**Background**
Builders of mains rectifiers, soft starters and heater controls need a dual thyristor module: two thyristors in series with their midpoint brought out, on an isolated cooling face. It must fit cabinets laid out for the TO-240AA outline and is replaced whole.

**Goals**
- 200,000 a year, at a factory cost of 9 euros or less, chips included.
- 1200 V class, for 400 V mains.
- 64 A average per thyristor, both loaded, on a heat sink at 60 °C, with junctions at 125 °C or less.
- Survive a 1500 A half-sine surge of 10 ms.
- Withstand 3 kV from circuit to heat sink, tested on every module.
- Mass 100 g or less.

**Constraints**
- Outline 92 ±0.5 x 20.8 ±0.25 mm. Terminal faces 30 to 31 mm above the heat sink.
- Base 65 x 19 mm. Two 5.5 mm holes 80 mm apart, for M5 screws at up to 4 N m.
- Three M5 terminals on the centre line, 25 mm (free anode), 45 mm (free cathode) and 65 mm (midpoint) from the control-end hole. Torque up to 4 N m; screws may reach 10 mm below the terminal face.
- Each terminal takes a 50 N cable pull, sideways or upward.
- Four DIN 46244 tabs, 2.8 x 0.8 mm, 10 mm inboard of that hole, spaced 4.4, 5 and 4.4 mm, at least 7 mm free. Plug force 53 N each way.
- Between power terminals, 9 mm through air and 12 mm along surfaces. Between the two pairs of tabs, 6 mm through air.
- Locked indoor cabinet; storage down to -40 °C.
- The maker assembles power semiconductors, with furnaces, potting, wire bonding and electrical test. Its regular suppliers cover machined, cast, extruded, stamped and headed metal, plating, technical ceramics, plastic and rubber moulding, springs, circuit boards, cable and print.

## Design

Heights count from the underside of the feet unless stated.

**1. What the mains and the screws ask**
- A half-sine of 64 A average is 64 x π/2 = 101 A rms. The midpoint terminal carries both thyristors' half-waves, 64 x π/2 x √2 = 142 A rms.
- The bought chip, 10 x 10 x 0.4 mm, loses 105 W at 64 A. From 60 to 125 °C that allows 65/105 = 0.62 K/W from junction to heat sink.
- The surge carries 1500² x 0.01/2 = 11,250 A²s.
- A fixing screw at 4 N m pulls about 4/(0.2 x 0.005) = 4000 N.

**2. The ceramic is the base**
A 3 mm copper base plate would spread heat well, but weighs 65 x 19 x 3 mm³ x 8.96 g/cm³ = 33 g. On a module of about 81 g that breaks the 100 g limit, and it costs copper and another joint. I use a bare alumina plate, 65 x 19 x 0.63 mm, with 0.3 mm copper bonded to both faces.

At 3 kV the ceramic sees 3/0.63 = 4.8 kV/mm. Live copper stops 2 mm inside the edge and the base copper 0.5 mm inside it, so the way round is 2 + 0.63 + 0.5 = 3.1 mm. Gel, adhesive and the housing's seats cover all but the last 0.5 mm. I estimate 0.6 K/W from junction to heat sink, paste included.

**3. Two chips in a 15 mm lane**
The edge margins leave 61 x 15 mm for live copper. Two 10 mm chips don't fit side by side, so they lie one behind the other, 33 mm apart along the module. Three islands, 1 mm apart, serve the midpoint, free cathode and free anode under their terminals. The midpoint island runs past the cathode island in an arm 9.5 mm wide, 2.85 mm² in section, cooled through the ceramic.

For the chips' top contacts, eight 0.4 mm aluminium wires have 1 mm² and would heat by about 125 K in the surge. A copper clip, 5 x 0.6 mm at its narrowest, heats by about 6 K and is soldered in the same reflow as the chips and terminals. That serves the cost target too. A small copper link joins each gate to its pad.

**4. Pressing a brittle plate on the heat sink**
Four moulded seats, each 12 x 0.8 mm, bear on the ceramic's rim, 1 mm from live copper. They hold the cooling face 0.25 mm below the feet, so the screws must bend the housing to bring the feet down. The housing is the spring.

It needs a stop: both screws' full force on the seats would be 8000/38.4 = 208 MPa, which crushes the plastic. Steel bushes stand 0.1 mm below the feet and land after 0.15 mm of travel. I estimate 330 N per foot at that point, or 660/38.4 = 17 MPa on the seats and 660/(64 x 18) = 0.6 MPa on the cooling face. A slot 0.8 mm wide behind each bush frees the foot from the end wall, so it springs between its side cheeks.

**5. A terminal with no plastic in the clamp**
A threaded insert in the cover would be simple, but a screw that pulls it against plastic loosens as the plastic creeps. Here a bought M5 nut lies loose in a hexagon pocket, under a copper strap that is folded over it. The screw lifts the nut 0.1 mm and clamps nut, strap and cable lug, all metal.

- The strap is 10 x 1 mm, which leaves 10 mm between neighbours. Grooves 2 mm deep in the lid lengthen the surface path to 14 mm.
- A well under the nut gives the screw 11.2 mm below the terminal face.
- Torque goes from pocket to lid, and through lips about 38 mm apart into the housing: 4/0.038 = 105 N each.
- Two lid ribs press on a knee in each strap, so an upward pull goes into the lid. A bow below the knee keeps heat movement off the solder.
- The fold keeps the strap's full 10 mm of width. Two windows of 2.4 mm would soften it and spare the solder in folding, but the 5.2 mm that they leave sets at about 30 N of upward pull.

**6. Plugs at one end**
The tabs are moulded into the floor of a recess and held by wings. Facing tabs of the two pairs are only 4.2 mm apart, so a rib stands between them to 29.7 mm, above the tips at 27.3 mm. The air path over it is 6.7 mm. Silicone-covered leads run from the tabs' tails to the copper; they carry pulses only and flex freely.

**7. Soft filling, with air above**
Hard resin would carry the housing's bending into the soldered feet. Silicone gel insulates without that. It stands 18 mm above the cooling face and covers the tabs' tails to their roots. About 5 cm³ of air lets it swell.

**Making 200,000 a year**
- Housing and lid: injection moulded in PBT-GF30 V0, with 0.75° draft. The housing's side walls are 1.9 mm, thinning to 1.0 mm at the plug recess and 0.7 mm round the ceramic; the lid's main walls are 1.75 mm.
- Bushes: cold headed in C10C steel and zinc plated; one collar, no undercut.
- Straps: progressive die, copper ETP, nickel plated. The inner bend radius equals the thickness, for the plating's sake.
- Tabs: blanked in C260 brass and tinned.
- Clips and links: stamped and formed in copper ETP.
- Substrate copper: blanked from OFHC foil with 0.5 mm corner radii, then furnace bonded in a jig.
- Ceramic: tape cast, fired and ground.
- Bought: chips, nuts and lead wire. The label is die-cut polyester film.

**Order of assembly**
1. Bond the copper to the ceramic.
2. Jig the chips, clips, links and upright straps; reflow once.
3. Mould the housing round bushes and tabs. Solder the leads to the tails through the open underside.
4. Lay silicone adhesive in the housing's rebate and set the housing on the ceramic, down to its seats. Cure.
5. Solder the leads' other ends through the open top, shortest first, with a lower-melting solder.
6. Pour the gel under vacuum.
7. Lower the lid over the straps onto their knees. A 0.15 mm glue line takes up the scatter. Cure.
8. Drop in the nuts, fold the straps, test and label.

**Check against the brief**
- Outline: met; 92 x 20.9 mm over the label (limits 92.5 x 21.05), terminal faces 30.45 mm above the heat sink (30 to 31).
- Base: met, 65 x 19 mm; the copper that touches the heat sink is 64 x 18 mm of it.
- Holes, terminal and tab positions: met as drawn; 5.5 mm holes 80 mm apart, and from the control-end hole terminals at 25, 45 and 65 mm and tabs at 10 mm, spaced 4.4, 5 and 4.4 mm.
- Fixing torque: to be tested. 4000 N on the bush's 26.5 mm² shank is 151 MPa, which the steel carries; the bent plastic foot sees an estimated 63 MPa where it joins its cheeks.
- Screw reach: met, 11.2 mm for 10. Terminal torque: to be tested.
- Tabs: free length met, 7.8 mm for 7. Plug force to be tested; 53 N puts 41 MPa on the plastic at the wings.
- Power terminals: met; 9.6 mm through air (least 9) and 13.6 mm along the surface (least 12) with both straps hard over in their slots.
- Tab pairs: met, 6.7 mm for 6.
- Voltage class: chips bought to 1200 V; module to be tested.
- Current and temperature: to be tested; estimate 60 + 105 x 0.6 = 123 °C. That leaves 2 K, so the heat path has to be worked out layer by layer, paste included.
- Surge, 3 kV isolation and cold storage: to be tested, the 3 kV on every module.
- Cable pull: to be tested. The upward pull is worst if the lug lets the strap's head tilt. Then 50 N x 7 mm on 1.67 mm³ is 210 MPa, and the fold sets at about 30 x 10/5.2 = 58 N, a thin margin. With the head held flat the stress halves; that case and the sideways pull are to be tested. Heavy cables need their own support. Folding takes about twice the force that it would with windows; whether the solder bears that, and whether the fold holds 50 N after the reflow's heat, has to be tested. If the fold doesn't, the strap needs a copper alloy that stays hard, which loads the solder more in folding.
- Mass: met, about 81 g.
- Cost: not costed; quotes for all parts, chips included, plus assembly and test must be set against the 9 euros. The missing base plate, single reflow and stamped parts serve it.

Open before release: heat and creep lower the housing's spring force, and what remains has to be worked out. The seats are loaded well above average at their ends, and overhang the base copper by 0.3 mm; the ceramic's stress there needs its own sum. The case isn't hermetic, and its terminals are bare, so it relies on the locked indoor cabinet.

design.py (build123d, millimetres) builds the pieces and their assembly, and ends with product, the parts list, where each made piece names the folder of its shop programs. Its other words: bodies: what moves as one, the first standing still; joins: how the copies of a body hold; after: joints that move first; order: each copy with the way it comes from, and how far; stands: false if it is held, hung or bolted down; mounted: what a wall, door or bench holds; set: formed after fitting; part_of: the larger machine; in_place: wound, tied or threaded where it sits; yearly: how many are made in a year; spec: the ratings, loads, sizes and flows of such a product; tools: tool points with their payload; harnesses: wires and cables with their ends, holds and runs, cut to length.

FILE: design.py
"""Dual thyristor module, TO-240AA: one phase leg for 1200 V and 64 A on a copper-bonded ceramic base."""
from functools import cache
from math import radians, tan

from build123d import *


# Housing; heights count from the underside of the feet
LENGTH, WIDTH, DRAFT, CORNER_R = 92, 20.8, 0.75, 0.5
PROUD = 0.25  # the cooling face stands so far below the feet
BOX_L, SEAM_H = 68.8, 24.6
FOOT_T, CHEEK_GAP, CHEEK_R = 3, 15.8, 2
CHEEK_LOW, CHEEK_HIGH, CHEEK_LEAN = 11, 20.3, 0.4
RELIEF_L, RELIEF_W, RELIEF_END_D = 10, 0.8, 2  # a slot frees each foot from the end wall, so that it springs between its cheeks
MARK_D, MARK_DEPTH, MARK_PITCH = 1.8, 0.15, 18  # ejector marks on the cheeks
FIX_PITCH, FIX_D = 80, 5.5  # TO-240AA, for M5 screws
BAY_X, BAY_W, BAY_FLOOR, BAY_RIM = (25.4, 33.1), 18.2, 19.5, 23.5  # recess for the two twin plugs
BAY_WALL, BAY_FLOOR_T = 1.7, 3
RIB_X, RIB_T, RIB_H, RIB_HEAD_W = 24.6, 1.1, 29.7, 5.8
RIB_DOWN = 3  # the rib runs on under the floor, between the two pairs of tails
LEDGE, BASE_PLAY, SEAL_T = 1, 0.2, 0.8  # rebate of the substrate and its glue line
SEAT_L, SEAT_W, SEAT_PITCH = 12, 0.8, 28  # four hard seats press the substrate on the sink beside the chips

# Bush
BUSH_D, BUSH_H, BUSH_EDGE = 10, 7.5, 0.3
SHANK_D, SHANK_PROUD = 8, 0.1  # the bushes land when they have sprung the housing 0.15 over its seats, with 330 N each

# Lid
LID_X, LID_W, LID_H, LID_EDGE = (-34.2, 26.5), 20.3, 28.5, 0.3
GROOVE_XS, GROOVE_W, GROOVE_DEPTH = (-15, 5), 4, 2
KEY_Y, KEY_DEPTH = 6.4, 1  # notches that key the plugs
LID_WALL, LIP_H, LIP_PLAY, BOSS_D, SLOT_PLAY, LEAD_IN = 1.75, 2, 0.15, 12, 0.2, 0.7
POCKET_AF, POCKET_DEPTH, WELL_D, WELL_DEPTH = 8.25, 4.1, 5.6, 9.5  # the nut stands proud and seats the strap's head
KEEPER_PITCH, KEEPER_L, KEEPER_DEPTH = 4, 3, 12  # two ribs bear on each strap's knee and take an upward pull off the solder
LID_GLUE = 0.15  # the lid lands on the three knees, and its glue line takes up the scatter of heights
NUT_AF, NUT_H, NUT_CHAMFER, NUT_SINK_D, THREAD_D = 8, 4.7, 1, 5.75, 5  # ISO 4032 M5

# Power terminals 1, 2 and 3: place and turn
TERMINALS = ((-25, 0), (-5, 0), (15, 180))
STRAP_W, STRAP_T, STRAP_R, STRAP_H = 10, 1, 1, 30.2
LEG_Y, TIP_Y, TIP_R = 7, 6.4, 9
EYE_W, EYE_L = 5.8, 6.4
HEEL_Y, TOE_Y = 7.5, 3.5
BOW_Y, BOW_Z = 0.5, 5  # the bow between toe and knee takes up heat movement and the housing's flex

# Control tabs 5, 4, 7 and 6: DIN 46244 A 2.8 x 0.8
TAB_X, TAB_YS, TAB_H = 30, (-6.9, -2.5, 2.5, 6.9), 27.3
TAB_W, TAB_T, TAB_CHAMFER, TAB_HOLE_D, TAB_HOLE_DOWN = 2.8, 0.8, 0.5, 1.2, 2.1
TAB_BEVEL = 0.15
WING_W, WING_L, WING_DOWN = 4.4, 1.2, 1.6
TAIL_L, TAIL_SHIFT, EYELET_DOWN = 16, 0.8, 14.5  # the tail ends in a solder eyelet near the housing's open underside

# Substrate, chips and their links; the base is earthed by the heat sink that it lies on
BASE_L, BASE_W = 65, 19  # base of TO-240AA
CERAMIC_T, FOIL_T = 0.63, 0.3
MARGIN, SETBACK = 2, 0.5  # bare ceramic round the live copper, and round the base copper
ISLAND_GAP, ISLAND_R = 1, 0.5
FIELD_X, FIELD_Y = BASE_L / 2 - MARGIN, BASE_W / 2 - MARGIN
CATHODE_ISLAND = ((-16.5, -FIELD_Y), (5, -FIELD_Y), (5, -3), (-15, -3), (-15, -4.5), (-16.5, -4.5))
ANODE_ISLAND = ((6, -FIELD_Y), (FIELD_X, -FIELD_Y), (FIELD_X, FIELD_Y), (7.5, FIELD_Y), (7.5, 3.5), (6, 3.5))
CHIPS = ((-21.5, 2, -90), (11.5, -2, 90))  # place and turn
CHIP_W, CHIP_T = 10, 0.4
CATHODE_W, CONTACT_T, GATE_W, GATE_CORNER = 8, 0.05, 1.4, 3.8
PAD_L, PAD_W, PAD_AT = 6, 2.5, (-2.5, -7.75)  # from its chip's centre
CLIP_W, CLIP_T, CLIP_END, CLIP_BROW, CLIP_TOE, VENT_D = 5, 0.6, 10.5, 5.2, 9.2, 1.5
LINK_W, LINK_T, LINK_BROW, LINK_END = 1, 0.3, 5.6, 8.5
ARCH_Y, ARCH_H = 3.8, 1  # clip and link arch over the chip's edge
GEL_TOP = 18  # the gel covers the tabs' tails to their roots; the air above lets it swell

# Label, without its print
LABEL_L, LABEL_W, LABEL_T, LABEL_R, LABEL_X, LABEL_H = 58, 21, 0.1, 2, -2.9, 13.9

SLOPE = tan(radians(DRAFT))
CERAMIC_Z = FOIL_T + CERAMIC_T
ISLAND_Z = CERAMIC_Z + FOIL_T
REBATE = CERAMIC_Z + SEAL_T - PROUD
REBATE_L, REBATE_W = BASE_L + 2 * BASE_PLAY, BASE_W + 2 * BASE_PLAY
BAY_DEPTH = SEAM_H - BAY_FLOOR
MOUTH_X = BAY_X[0] - BAY_WALL
MOUTH_W = BASE_W - 2 * LEDGE - 2 * (SEAM_H - REBATE) * SLOPE
LID_T = LID_H - SEAM_H - LID_GLUE
STRAP_RISE = PROUD + STRAP_H - ISLAND_Z
GATE_AT = (CATHODE_W - GATE_W) / 2
KNEE_Z = PROUD + LID_H - KEEPER_DEPTH - ISLAND_Z - STRAP_T / 2
STRAP_PATH = ((-TOE_Y, STRAP_T / 2), (-HEEL_Y, STRAP_T / 2),
              (-HEEL_Y, BOW_Z), (-BOW_Y, BOW_Z), (-BOW_Y, KNEE_Z), (-LEG_Y, KNEE_Z),
              (-LEG_Y, STRAP_RISE - STRAP_T / 2), (TIP_Y, STRAP_RISE - STRAP_T / 2))

AT_TERMINALS = [Location((x, 0, 0), (0, 0, turn)) for x, turn in TERMINALS]
AT_STRAPS = [Pos(0, 0, ISLAND_Z) * at for at in AT_TERMINALS]
AT_CHIPS = [Location((x, y, ISLAND_Z), (0, 0, turn)) for x, y, turn in CHIPS]
AT_LINKS = [at * Location((-GATE_AT, 0, 0), (0, 0, 180)) for at in AT_CHIPS]
AT_PADS = [at * Pos(*PAD_AT, -FOIL_T) for at in AT_CHIPS]
AT_HOUSING, AT_LID = Pos(0, 0, PROUD), Pos(0, 0, PROUD + LID_H - LID_T)
BUSH_SEATS = [Pos(x, 0, 0) for x in (-FIX_PITCH / 2, FIX_PITCH / 2)]
TAB_SEATS = [Location((TAB_X, y, BAY_FLOOR), (90, 0, 0)) for y in TAB_YS]
AT_TABS = [AT_HOUSING * seat for seat in TAB_SEATS]


def span(x0, x1, width):
    """A rectangle from x0 to x1, centred across."""
    return Pos((x0 + x1) / 2, 0) * Face.make_rect(x1 - x0, width)


def extrude_down(top, depth, mode=Mode.SUBTRACT):
    """Runs the last sketch down from the height top, with draft."""
    add(Location((0, 0, top), (180, 0, 0)) * extrude(amount=depth, taper=DRAFT, mode=Mode.PRIVATE), mode=mode)


def strip_section(path, thickness, radius):
    """Side view of a strip that is bent along a centre line."""
    with BuildSketch(Plane.YZ) as section:
        with BuildLine():
            FilletPolyline(*path, radius=radius + thickness / 2)
        trace(line_width=thickness)
    return section.sketch


def rise(start, thickness):
    """Centre line along the chip's top, and up from it at 45 degrees."""
    on_chip = CHIP_T + thickness / 2
    return (start, on_chip), (ARCH_Y, on_chip), (ARCH_Y + ARCH_H, on_chip + ARCH_H)


def fall(brow, end, thickness):
    """Centre line from the arch's top, down at 45 degrees, and along the copper."""
    low, drop = thickness / 2, CHIP_T + ARCH_H
    return (brow, low + drop), (brow + drop, low), (end, low)


CLIP_CREST = CHIP_T + ARCH_H + CLIP_T / 2
CLIP_PATH = (*rise(-CATHODE_W / 2, CLIP_T), (CLIP_END, CLIP_CREST))
TONGUE_PATH = ((CATHODE_W / 2, CLIP_CREST), *fall(CLIP_BROW, CLIP_TOE, CLIP_T))
LINK_PATH = (*rise(GATE_AT - GATE_W / 2, LINK_T), *fall(LINK_BROW, LINK_END, LINK_T))


@cache
def room():
    """The inside of the housing: the substrate's rebate, and the shaft that runs on under the plug recess."""
    with BuildPart() as inside:
        with BuildSketch():
            Rectangle(REBATE_L, REBATE_W)
        extrude(amount=REBATE, taper=DRAFT)
        with BuildSketch(Plane.XY.offset(REBATE)):
            RectangleRounded(BASE_L - 2 * LEDGE, BASE_W - 2 * LEDGE, CORNER_R)
        extrude(amount=SEAM_H - REBATE, taper=DRAFT)
        with BuildSketch():
            add(span(MOUTH_X, LENGTH / 2, WIDTH))
        extrude_down(SEAM_H, BAY_DEPTH + BAY_FLOOR_T)
        with BuildSketch():
            add(span(RIB_X, LENGTH / 2, RIB_T))
        extrude_down(BAY_FLOOR - BAY_FLOOR_T, RIB_DOWN)
        # The seats reach through the glue line to the ceramic, and so set how far the base stands proud
        with BuildSketch():
            with GridLocations(SEAT_PITCH, BASE_W - 2 * LEDGE + SEAT_W, 2, 2):
                Rectangle(SEAT_L, SEAT_W)
        extrude_down(REBATE, SEAL_T)
    return inside.part


def reliefs():
    """The slots through the feet, along the end walls, with wider round ends."""
    at_wall = (Align.MIN, Align.CENTER)
    with BuildPart() as slots:
        with BuildSketch():
            with Locations((BOX_L / 2, 0)):
                Rectangle(RELIEF_W, RELIEF_L, align=at_wall)
                with GridLocations(0, RELIEF_L, 1, 2):
                    Circle(RELIEF_END_D / 2, align=at_wall)
        extrude(amount=FOOT_T + CORNER_R, taper=DRAFT)
        mirror(about=Plane.YZ)
    return slots.part


def housing_body():
    """The housing without the seats of its inserts."""
    root = Vector(BOX_L / 2 - CHEEK_HIGH * SLOPE, 0, CHEEK_HIGH)
    tip = Vector(LENGTH / 2 - CHEEK_LEAN, 0, CHEEK_LOW)
    end_x = BOX_L / 2 - BAY_FLOOR * SLOPE
    with BuildPart() as housing:
        with BuildSketch():
            RectangleRounded(LENGTH, WIDTH, CORNER_R)
        extrude(amount=SEAM_H, taper=DRAFT)
        # Side view: the box, the sloping cheeks and the lower rim round the plugs
        with BuildSketch(Plane.XZ) as side:
            Polygon((0, 0), (LENGTH / 2, 0), (tip.X, tip.Z), (root.X, root.Z), (BOX_L / 2 - SEAM_H * SLOPE, SEAM_H), (0, SEAM_H), align=None)
            fillet(side.vertices().sort_by_distance((tip.X, tip.Z))[0], CHEEK_R)
            mirror(about=Plane.YZ)
            with Locations((LID_X[1], BAY_RIM)):
                Rectangle(LENGTH, SEAM_H, align=Align.MIN, mode=Mode.SUBTRACT)
        extrude(amount=WIDTH, both=True, mode=Mode.INTERSECT)
        # Feet between the cheeks
        with BuildSketch():
            with GridLocations(2 * root.X + WIDTH, 0, 2, 1):
                RectangleRounded(WIDTH, CHEEK_GAP, CHEEK_R)
        extrude_down(CHEEK_HIGH, CHEEK_HIGH - FOOT_T)
        roots = housing.edges().filter_by_position(Axis.Z, FOOT_T - CORNER_R, FOOT_T + CORNER_R)
        fillet(roots.filter_by_position(Axis.X, -tip.X, tip.X), CORNER_R)
        add(reliefs(), mode=Mode.SUBTRACT)
        slope = Plane((root + tip) / 2, x_dir=tip - root, z_dir=(tip - root).cross(Vector(0, 1, 0)))
        with BuildSketch(slope):
            with GridLocations(0, MARK_PITCH, 1, 2):
                Ellipse(MARK_D / 2 / slope.z_dir.Z, MARK_D / 2)
        marks = extrude(amount=MARK_DEPTH, dir=(0, 0, -1), mode=Mode.SUBTRACT)
        mirror(marks, about=Plane.YZ, mode=Mode.SUBTRACT)
        add(room(), mode=Mode.SUBTRACT)
        # Plug recess with its T-shaped rib
        with BuildSketch():
            add(span(*BAY_X, BAY_W))
        extrude_down(SEAM_H, BAY_DEPTH)
        with BuildSketch(Plane.XY.offset(BAY_FLOOR)):
            add(span(RIB_X, end_x, RIB_T))
            add(span(BAY_X[1] - BAY_DEPTH * SLOPE, end_x, RIB_HEAD_W))
        extrude(amount=RIB_H - BAY_FLOOR, taper=DRAFT)
    return housing.part


def make_housing():
    with BuildPart() as housing:
        add(housing_body())
        # Moulded round the bushes' knurled shanks and the tabs' wings
        with Locations(*BUSH_SEATS):
            Hole(SHANK_D / 2)
        add([seat * make_control_tab() for seat in TAB_SEATS], mode=Mode.SUBTRACT)
    return housing.part


def lid_coring():
    """The hollows under the lid's three platforms, round the nut bosses, and the straps' slots."""
    starts = [LID_X[0], *[x + GROOVE_W / 2 for x in GROOVE_XS]]
    ends = [*[x - GROOVE_W / 2 for x in GROOVE_XS], MOUTH_X - LIP_PLAY]
    side = STRAP_T / 2 + SLOT_PLAY
    with BuildPart() as coring:
        with BuildSketch():
            for x0, x1 in zip(starts, ends):
                add(span(x0 + LID_WALL, x1 - LID_WALL, LID_W - 2 * LID_WALL))
            with Locations(*AT_TERMINALS):
                Circle(BOSS_D / 2, mode=Mode.SUBTRACT)
            add(span(*LID_X, WELL_D), mode=Mode.SUBTRACT)
        extrude(amount=LID_T - LID_WALL)
        with BuildSketch(Plane.YZ):
            with Locations((-LEG_Y, LID_T - LID_WALL)):
                Polygon((-side - LEAD_IN, 0), (side, 0), (side, LID_WALL), (-side, LID_WALL), (-side, LEAD_IN), align=None)
        slot = extrude(amount=STRAP_W / 2 + SLOT_PLAY, both=True, mode=Mode.PRIVATE)
        add([at * slot for at in AT_TERMINALS])
    return coring.part


def keeper():
    """A rib that hangs from the lid beside a strap; its chamfers lead the strap's tip in and leave the bow free."""
    outer = LEG_Y - STRAP_T / 2 - SLOT_PLAY
    with BuildPart() as rib:
        with BuildSketch():
            with Locations((0, outer - KEEPER_L / 2)):
                Rectangle(LID_WALL, KEEPER_L)
        extrude_down(LID_T - LID_WALL, KEEPER_DEPTH - LID_WALL, Mode.ADD)
        with BuildSketch(Plane.YZ):
            with Locations((KEEPER_L / 2 - outer, LID_T - KEEPER_DEPTH)), GridLocations(KEEPER_L, 0, 2, 1):
                RegularPolygon(STRAP_R, 4)
        extrude(amount=LID_WALL, both=True, mode=Mode.SUBTRACT)
    return rib.part


@cache
def make_lid():
    with BuildPart() as lid:
        with BuildSketch() as plan:
            add(span(*LID_X, LID_W))
            fillet(plan.vertices(), CORNER_R)
        extrude(amount=LID_T, taper=DRAFT)
        fillet(lid.edges().group_by(Axis.Z)[-1], LID_EDGE)
        # Creepage grooves
        with BuildSketch():
            with Locations(*[(x, 0) for x in GROOVE_XS]):
                Rectangle(GROOVE_W, 2 * LID_W)
        extrude_down(LID_T, GROOVE_DEPTH)
        # Notches for the rib and for the plugs' keys
        with BuildSketch():
            add(span(RIB_X - 2 * SLOT_PLAY, TAB_X, RIB_T + 2 * SLOT_PLAY))
            with Locations((LID_X[1], -KEY_Y), (LID_X[1], KEY_Y)):
                RegularPolygon(KEY_DEPTH, 4)
        extrude_down(LID_T, LID_T)
        add(lid_coring(), mode=Mode.SUBTRACT)
        # Lips that pass the screws' torque to the housing
        with BuildSketch():
            with Locations(*[(x, 0) for x in (*GROOVE_XS, MOUTH_X - LIP_PLAY - LID_WALL / 2)]):
                Rectangle(LID_WALL, MOUTH_W - 2 * LIP_PLAY)
        extrude_down(0, LIP_H, Mode.ADD)
        # Bosses with a pocket for the nut and a closed well for the screw's tip
        for d, depth in ((BOSS_D, POCKET_DEPTH), (WELL_D + 2 * LID_WALL, WELL_DEPTH)):
            with BuildSketch():
                with Locations(*AT_TERMINALS):
                    Circle(d / 2)
            extrude_down(0, depth + LID_WALL - LID_T, Mode.ADD)
        with Locations(*AT_TERMINALS), GridLocations(KEEPER_PITCH, 0, 2, 1):
            add(keeper())
        with BuildSketch():
            with Locations(*AT_TERMINALS):
                RegularPolygon(POCKET_AF / 2, 6, major_radius=False)
        extrude_down(LID_T, POCKET_DEPTH)
        with BuildSketch():
            with Locations(*AT_TERMINALS):
                Circle(WELL_D / 2)
        extrude_down(LID_T, WELL_DEPTH)
    return lid.part


def make_bush():
    with BuildPart() as bush:
        with BuildSketch(Plane.XZ) as half:
            Polygon((FIX_D / 2, -SHANK_PROUD), (SHANK_D / 2, -SHANK_PROUD), (SHANK_D / 2, FOOT_T), (BUSH_D / 2, FOOT_T),
                    (BUSH_D / 2, BUSH_H), (FIX_D / 2, BUSH_H), align=None)
            fillet(half.vertices().sort_by_distance((BUSH_D / 2, BUSH_H))[0], BUSH_EDGE)
        revolve(axis=Axis.Z)
    return bush.part


@cache
def make_power_terminal():
    with BuildPart() as terminal:
        extrude(strip_section(STRAP_PATH, STRAP_T, STRAP_R), STRAP_W / 2, both=True)
        # Rounded tip, and the oblong eye for an M5 screw
        with BuildSketch():
            with Locations((0, TIP_Y - TIP_R)):
                Circle(TIP_R)
        extrude(amount=STRAP_RISE, mode=Mode.INTERSECT)
        with BuildSketch(Plane.XY.offset(STRAP_RISE)):
            SlotOverall(EYE_L, EYE_W, rotation=90)
        extrude(amount=-STRAP_T, mode=Mode.SUBTRACT)
    return terminal.part


def make_nut():
    with BuildPart() as nut:
        Cylinder(NUT_AF / 2 + NUT_CHAMFER, NUT_H, align=(Align.CENTER, Align.CENTER, Align.MIN))
        chamfer(nut.edges().filter_by(GeomType.CIRCLE), NUT_CHAMFER)
        with BuildSketch():
            RegularPolygon(NUT_AF / 2, 6, major_radius=False)
        extrude(amount=NUT_H, mode=Mode.INTERSECT)
        with Locations((0, 0, NUT_H), Rot(180, 0, 0)):
            CounterSinkHole(THREAD_D / 2, NUT_SINK_D / 2, counter_sink_angle=90)
    return nut.part


@cache
def make_control_tab():
    blade = TAB_H - BAY_FLOOR
    with BuildPart() as tab:
        with BuildSketch() as outline:
            with Locations((0, -WING_DOWN)):
                Rectangle(TAB_W, blade + WING_DOWN, align=(Align.CENTER, Align.MIN))
                Rectangle(WING_W, WING_L)
            with Locations((-TAIL_SHIFT, -TAIL_L)):
                Rectangle(TAB_W, TAIL_L - WING_DOWN, align=(Align.CENTER, Align.MIN))
            rows = outline.vertices().group_by(Axis.Y)
            chamfer(rows[0] + rows[-1], TAB_CHAMFER)
            with Locations((0, blade - TAB_HOLE_DOWN), (-TAIL_SHIFT, -EYELET_DOWN)):
                Circle(TAB_HOLE_D / 2, mode=Mode.SUBTRACT)
        extrude(amount=TAB_T / 2, both=True)
        chamfer(tab.edges().group_by(Axis.Y)[-1].filter_by(Axis.X), TAB_BEVEL)
    return tab.part


def make_ceramic():
    with BuildPart() as ceramic:
        with BuildSketch():
            Rectangle(BASE_L, BASE_W)
        extrude(amount=CERAMIC_T)
    return ceramic.part


def make_base_seal():
    """The adhesive fills the rebate, over the ceramic's rim and round its edge."""
    with BuildPart() as seal:
        with BuildSketch(Plane.XY.offset(FOIL_T)):
            Rectangle(REBATE_L, REBATE_W)
            RectangleRounded(BASE_L - 2 * LEDGE, BASE_W - 2 * LEDGE, CORNER_R, mode=Mode.SUBTRACT)
        extrude(amount=CERAMIC_T + SEAL_T)
        add(AT_HOUSING * room(), mode=Mode.INTERSECT)
        add(Pos(0, 0, FOIL_T) * make_ceramic(), mode=Mode.SUBTRACT)
    return seal.part


def foil(outline):
    # The substrate's copper is blanked and held in a furnace jig for bonding, instead of etched after it
    with BuildPart() as copper:
        with BuildSketch() as plan:
            add(outline)
            fillet(plan.vertices(), ISLAND_R)
        extrude(amount=FOIL_T)
    return copper.part


def make_base_copper():
    return foil(Rectangle(BASE_L - 2 * SETBACK, BASE_W - 2 * SETBACK))


def make_gate_pad():
    return foil(Rectangle(PAD_L, PAD_W))


def make_cathode_island():
    return foil(Polygon(*CATHODE_ISLAND, align=None))


def pad_gaps():
    """The room that the islands leave for the gate pads."""
    return [Pos(0, 0, -CERAMIC_Z) * at * Face.make_rect(PAD_L + 2 * ISLAND_GAP, PAD_W + 2 * ISLAND_GAP) for at in AT_PADS]


def make_anode_island():
    with BuildSketch() as plan:
        Polygon(*ANODE_ISLAND, align=None)
        add(pad_gaps(), mode=Mode.SUBTRACT)
    return foil(plan.sketch)


def make_common_island():
    others = [offset(Polygon(*corners, align=None), ISLAND_GAP, kind=Kind.INTERSECTION) for corners in (CATHODE_ISLAND, ANODE_ISLAND)]
    with BuildSketch() as plan:
        Rectangle(2 * FIELD_X, 2 * FIELD_Y)
        add(others + pad_gaps(), mode=Mode.SUBTRACT)
    return foil(plan.sketch)


def cathode_face():
    """The chip's top contact, with one corner left free for the gate."""
    with BuildSketch() as cathode:
        Rectangle(CATHODE_W, CATHODE_W)
        chamfer(cathode.vertices().sort_by_distance((-GATE_AT, -GATE_AT))[0], GATE_CORNER)
    return cathode.sketch


def make_thyristor_chip():
    with BuildPart() as chip:
        with BuildSketch():
            Rectangle(CHIP_W, CHIP_W)
        extrude(amount=CHIP_T - CONTACT_T)
        # The underside is the anode; cathode and gate lie on top
        with BuildSketch():
            add(cathode_face())
            with Locations((-GATE_AT, -GATE_AT)):
                Rectangle(GATE_W, GATE_W)
        extrude(amount=CHIP_T)
    return chip.part


def make_cathode_clip():
    half, root = CATHODE_W / 2, CLIP_END - CLIP_W
    with BuildPart() as clip:
        extrude(strip_section(CLIP_PATH, CLIP_T, CLIP_T), half, both=True)
        # A plate on the cathode, clear of the gate and vented for the solder
        with BuildSketch():
            add(cathode_face())
            Polygon((-half, 0), (half, 0), (half, CLIP_END), (CLIP_W - half, CLIP_END), (-half, root), align=None)
            Circle(VENT_D / 2, mode=Mode.SUBTRACT)
        extrude(amount=CLIP_CREST + CLIP_T, mode=Mode.INTERSECT)
        # The tongue lands to one side, which leaves the common island a wide way past
        tongue = extrude(strip_section(TONGUE_PATH, CLIP_T, CLIP_T), CLIP_W / 2, both=True, mode=Mode.PRIVATE)
        add(Location((0, root + CLIP_W / 2, 0), (0, 0, -90)) * tongue)
    return clip.part


def make_gate_link():
    with BuildPart() as link:
        extrude(strip_section(LINK_PATH, LINK_T, LINK_T), LINK_W / 2, both=True)
    return link.part


def make_gel():
    on_ceramic = [Pos(0, 0, CERAMIC_Z)]
    embedded = ((make_common_island(), on_ceramic), (make_cathode_island(), on_ceramic), (make_anode_island(), on_ceramic),
                (make_gate_pad(), AT_PADS), (make_thyristor_chip(), AT_CHIPS), (make_cathode_clip(), AT_CHIPS),
                (make_gate_link(), AT_LINKS), (make_power_terminal(), AT_STRAPS), (make_control_tab(), AT_TABS),
                (make_base_seal(), [Pos(0, 0, 0)]), (make_lid(), [AT_LID]))
    with BuildPart() as gel:
        add(AT_HOUSING * room())
        split(bisect_by=Plane.XY.offset(CERAMIC_Z))
        split(bisect_by=Plane.XY.offset(GEL_TOP), keep=Keep.BOTTOM)
        for piece, places in embedded:
            add([at * piece for at in places], mode=Mode.SUBTRACT)
    return gel.part


def make_label():
    with BuildPart() as label:
        with BuildSketch():
            RectangleRounded(LABEL_L, LABEL_W, LABEL_R)
        extrude(amount=LABEL_T)
    return label.part


if __name__ == "__main__":
    on_side = Location((LABEL_X, LABEL_H * SLOPE - WIDTH / 2, PROUD + LABEL_H), (90 - DRAFT, 0, 0))
    assembly = Compound(children=[
        AT_HOUSING * make_housing(),  # Housing-1
        AT_LID * make_lid(),  # Lid-1
        *[AT_HOUSING * seat * make_bush() for seat in BUSH_SEATS],  # Bush
        *[at * make_power_terminal() for at in AT_STRAPS],  # Power terminal
        *[Pos(0, 0, PROUD + LID_H - POCKET_DEPTH) * at * make_nut() for at in AT_TERMINALS],  # Nut
        *[at * make_control_tab() for at in AT_TABS],  # Control tab
        Pos(0, 0, 0) * make_base_copper(),  # Base copper-1
        Pos(0, 0, FOIL_T) * make_ceramic(),  # Ceramic-1
        Pos(0, 0, CERAMIC_Z) * make_common_island(),  # Common island-1
        Pos(0, 0, CERAMIC_Z) * make_cathode_island(),  # Cathode island-1
        Pos(0, 0, CERAMIC_Z) * make_anode_island(),  # Anode island-1
        *[at * make_gate_pad() for at in AT_PADS],  # Gate pad
        *[at * make_thyristor_chip() for at in AT_CHIPS],  # Thyristor chip
        *[at * make_cathode_clip() for at in AT_CHIPS],  # Cathode clip
        *[at * make_gate_link() for at in AT_LINKS],  # Gate link
        Pos(0, 0, 0) * make_base_seal(),  # Base seal-1
        Pos(0, 0, 0) * make_gel(),  # Gel-1
        on_side * make_label(),  # Label-1
    ])


def copies(piece, count):
    return [f"{piece}-{k + 1}" for k in range(count)]


def from_above(*names, travel=10):
    return {"put": list(names), "from": [0, 0, 1], "travel": travel}


INSERTS = copies("Bush", 2) + copies("Control tab", 4)
TOP_COPPER = ["Common island-1", "Cathode island-1", "Anode island-1", *copies("Gate pad", 2)]
LEAD_X, LEAD_Z = TAB_X - TAIL_SHIFT - TAB_W / 2, PROUD + BAY_FLOOR - EYELET_DOWN
# Control leads in the order of the tabs: net, colour, copper, a place on it that lies open from above, way past the bows, free length
LEADS = (("G1", "yellow", "Gate pad-1", (-29, 3), [[20, -6.5, 7], [10, -5.5, 12], [0, 3, 13], [-22, 3, 11]], 67),
         ("K1", "red", "Cathode island-1", (3.5, -4.5), [[20, -4.5, 7], [9, -4, 9]], 29),
         ("K2", "red", "Common island-1", (-2.5, 5), [[23, 1, 7], [17, -2, 11], [9, -2, 11], [2, 4, 10]], 41),
         ("G2", "yellow", "Gate pad-2", (19, -3), [[23, 4, 9], [21, -1, 11]], 23))

product = {
    "name": "Dual thyristor module",
    "yearly": 200000,
    "pieces": {
        "Housing": {"folder": "housing", "material": "PBT-GF30 V0", "finish": "#353135 plastic"},
        "Lid": {"folder": "lid", "material": "PBT-GF30 V0", "finish": "#353135 plastic"},
        "Bush": {"folder": "bush", "material": "cold-heading steel C10C", "finish": "zinc steel"},
        "Power terminal": {"folder": "power_terminal", "material": "copper ETP", "finish": "nickel", "set": True},
        "Nut": {"bought": "ISO4032 M5"},
        "Control tab": {"folder": "control_tab", "material": "brass C260", "finish": "tin"},
        "Base copper": {"folder": "base_copper", "material": "copper OFHC", "finish": "copper"},
        "Ceramic": {"folder": "ceramic", "material": "ceramic Al2O3", "finish": "white ceramic"},
        "Common island": {"folder": "common_island", "material": "copper OFHC", "finish": "copper"},
        "Cathode island": {"folder": "cathode_island", "material": "copper OFHC", "finish": "copper"},
        "Anode island": {"folder": "anode_island", "material": "copper OFHC", "finish": "copper"},
        "Gate pad": {"folder": "gate_pad", "material": "copper OFHC", "finish": "copper"},
        "Thyristor chip": {"bought": "thyristor chip 10 x 10 x 0.4, 1200 V 64 A, 105 W loss", "material": "silicon", "finish": "dark grey", "grams": 0.1},
        "Cathode clip": {"folder": "cathode_clip", "material": "copper ETP", "finish": "copper"},
        "Gate link": {"folder": "gate_link", "material": "copper ETP", "finish": "copper"},
        "Base seal": {"folder": "base_seal", "material": "silicone", "finish": "grey rubber"},
        "Gel": {"folder": "gel", "material": "silicone gel", "finish": "clear"},
        "Label": {"folder": "label", "material": "polyester film", "finish": "white plastic"},
    },
    "bodies": {"module": []},
    "joins": [
        # Direct copper bonding: the copper-oxygen eutectic joins in a furnace, with no filler
        *[[copper, "Ceramic-1", "braze"] for copper in ("Base copper-1", *TOP_COPPER)],
        # One reflow: terminal 1 to the first chip to terminal 2, terminal 3 to the second chip to terminal 1
        ["Power terminal-1", "Common island-1", "solder"],
        ["Power terminal-2", "Cathode island-1", "solder"],
        ["Power terminal-3", "Anode island-1", "solder"],
        ["Thyristor chip-1", "Common island-1", "solder"],
        ["Thyristor chip-2", "Anode island-1", "solder"],
        ["Cathode clip-1", "Cathode island-1", "solder"],
        ["Cathode clip-2", "Common island-1", "solder"],
        *[[f"{a}-{k}", f"{b}-{k}", "solder"] for k in (1, 2)
          for a, b in (("Cathode clip", "Thyristor chip"), ("Gate link", "Thyristor chip"), ("Gate link", "Gate pad"))],
        *[["Housing-1", insert, "overmould"] for insert in INSERTS],
        # Seal and gel are their own glue: they stick as they cure
        *[["Ceramic-1", silicone, "glue"] for silicone in ("Base seal-1", "Gel-1")],
        *[[piece, "Housing-1", "glue"] for piece in ("Base seal-1", "Gel-1", "Label-1")],
        ["Lid-1", "Housing-1", "glue"],  # all round the rim, with the seal's elastic adhesive, which lets the housing flex
    ],
    "harnesses": [{
        "name": f"Lead {net}", "after": "Housing-1",
        # The leads are soldered into the eyelets while the housing lies empty and upside down
        "ends": {"tab": {"on": tab, "by": "solder", "at": [LEAD_X, y, LEAD_Z], "out": [-1, 0, 0]},
                 "copper": {"on": copper, "by": "solder", "at": [*at, ISLAND_Z], "out": [0, 0, 1], "after": "@case"}},
        "runs": [{"via": ["tab", length, *way, "copper"], "dressed": True}],
        "wires": [[net, "tab.1", "copper.1", f"AWG26 {colour} silicone 3000 V", 0.1]],  # UL 3239
    } for (net, colour, copper, at, way, length), tab, y in zip(LEADS, copies("Control tab", 4), TAB_YS)],
    "order": [
        {"group": "substrate", "steps": [{"put": ["Base copper-1"]}, from_above("Ceramic-1"), from_above(*TOP_COPPER)]},
        {"put": ["@substrate"]},
        from_above(*copies("Thyristor chip", 2)),
        from_above(*copies("Cathode clip", 2), *copies("Gate link", 2)),
        from_above(*copies("Power terminal", 3)),  # the reflow jig locates the chips, and holds the straps by their knees
        {"group": "case", "steps": [
            {"put": INSERTS},
            from_above("Housing-1", travel=35),  # it is moulded round them, not pushed on
            {"put": ["Base seal-1"], "in_place": "poured"}]},
        from_above("@case", travel=50),  # it stands on its four seats while the seal cures
        {"put": ["Gel-1"], "in_place": "poured"},
        from_above("Lid-1", travel=30),  # before the gel is cured
        from_above(*copies("Nut", 3), travel=25),  # the straps are then folded over them
        {"put": ["Label-1"], "from": [0, -1, 0], "travel": 10},
    ],
    "part_of": "power converter, on its heat sink",
    "stands": False,
    "mounted": [*copies("Bush", 2), "Base copper-1"],
    "spec": {
        "size": [LENGTH, WIDTH, PROUD + STRAP_H], "grams": 81,
        # Blocking voltage, mean and surge current of each thyristor, and the loss of both; fuse and snubber are the converter's
        "volts": 1200, "amps": 64, "hz": 50, "ka": 1.5, "watts_lost": 210, "cooling": "heat sink", "ip": 0,
        "mates": [["Housing-1", "module 20"], *[[nut, "M5"] for nut in copies("Nut", 3)],
                  *[[tab, "DIN 46244 tab 2.8 x 0.8"] for tab in copies("Control tab", 4)]],
        # A fixing screw at 4 Nm, a cable's pull to the side and upward, and a plug pushed on and pulled off
        "loads": [{"on": "Bush-1", "newtons": 4000, "way": [0, 0, -1]}, {"on": "Power terminal-1", "newtons": 50, "way": [0, -1, 0]},
                  {"on": "Power terminal-3", "newtons": 50, "way": [0, 0, 1]},
                  {"on": "Control tab-1", "newtons": 53, "way": [0, 0, -1]}, {"on": "Control tab-4", "newtons": 53, "way": [0, 0, 1]}],
        "swap": {"pull": [0, 0, 1], "grip": "Housing-1", "release": "screws", "live": False, "tools": True},
    },
}
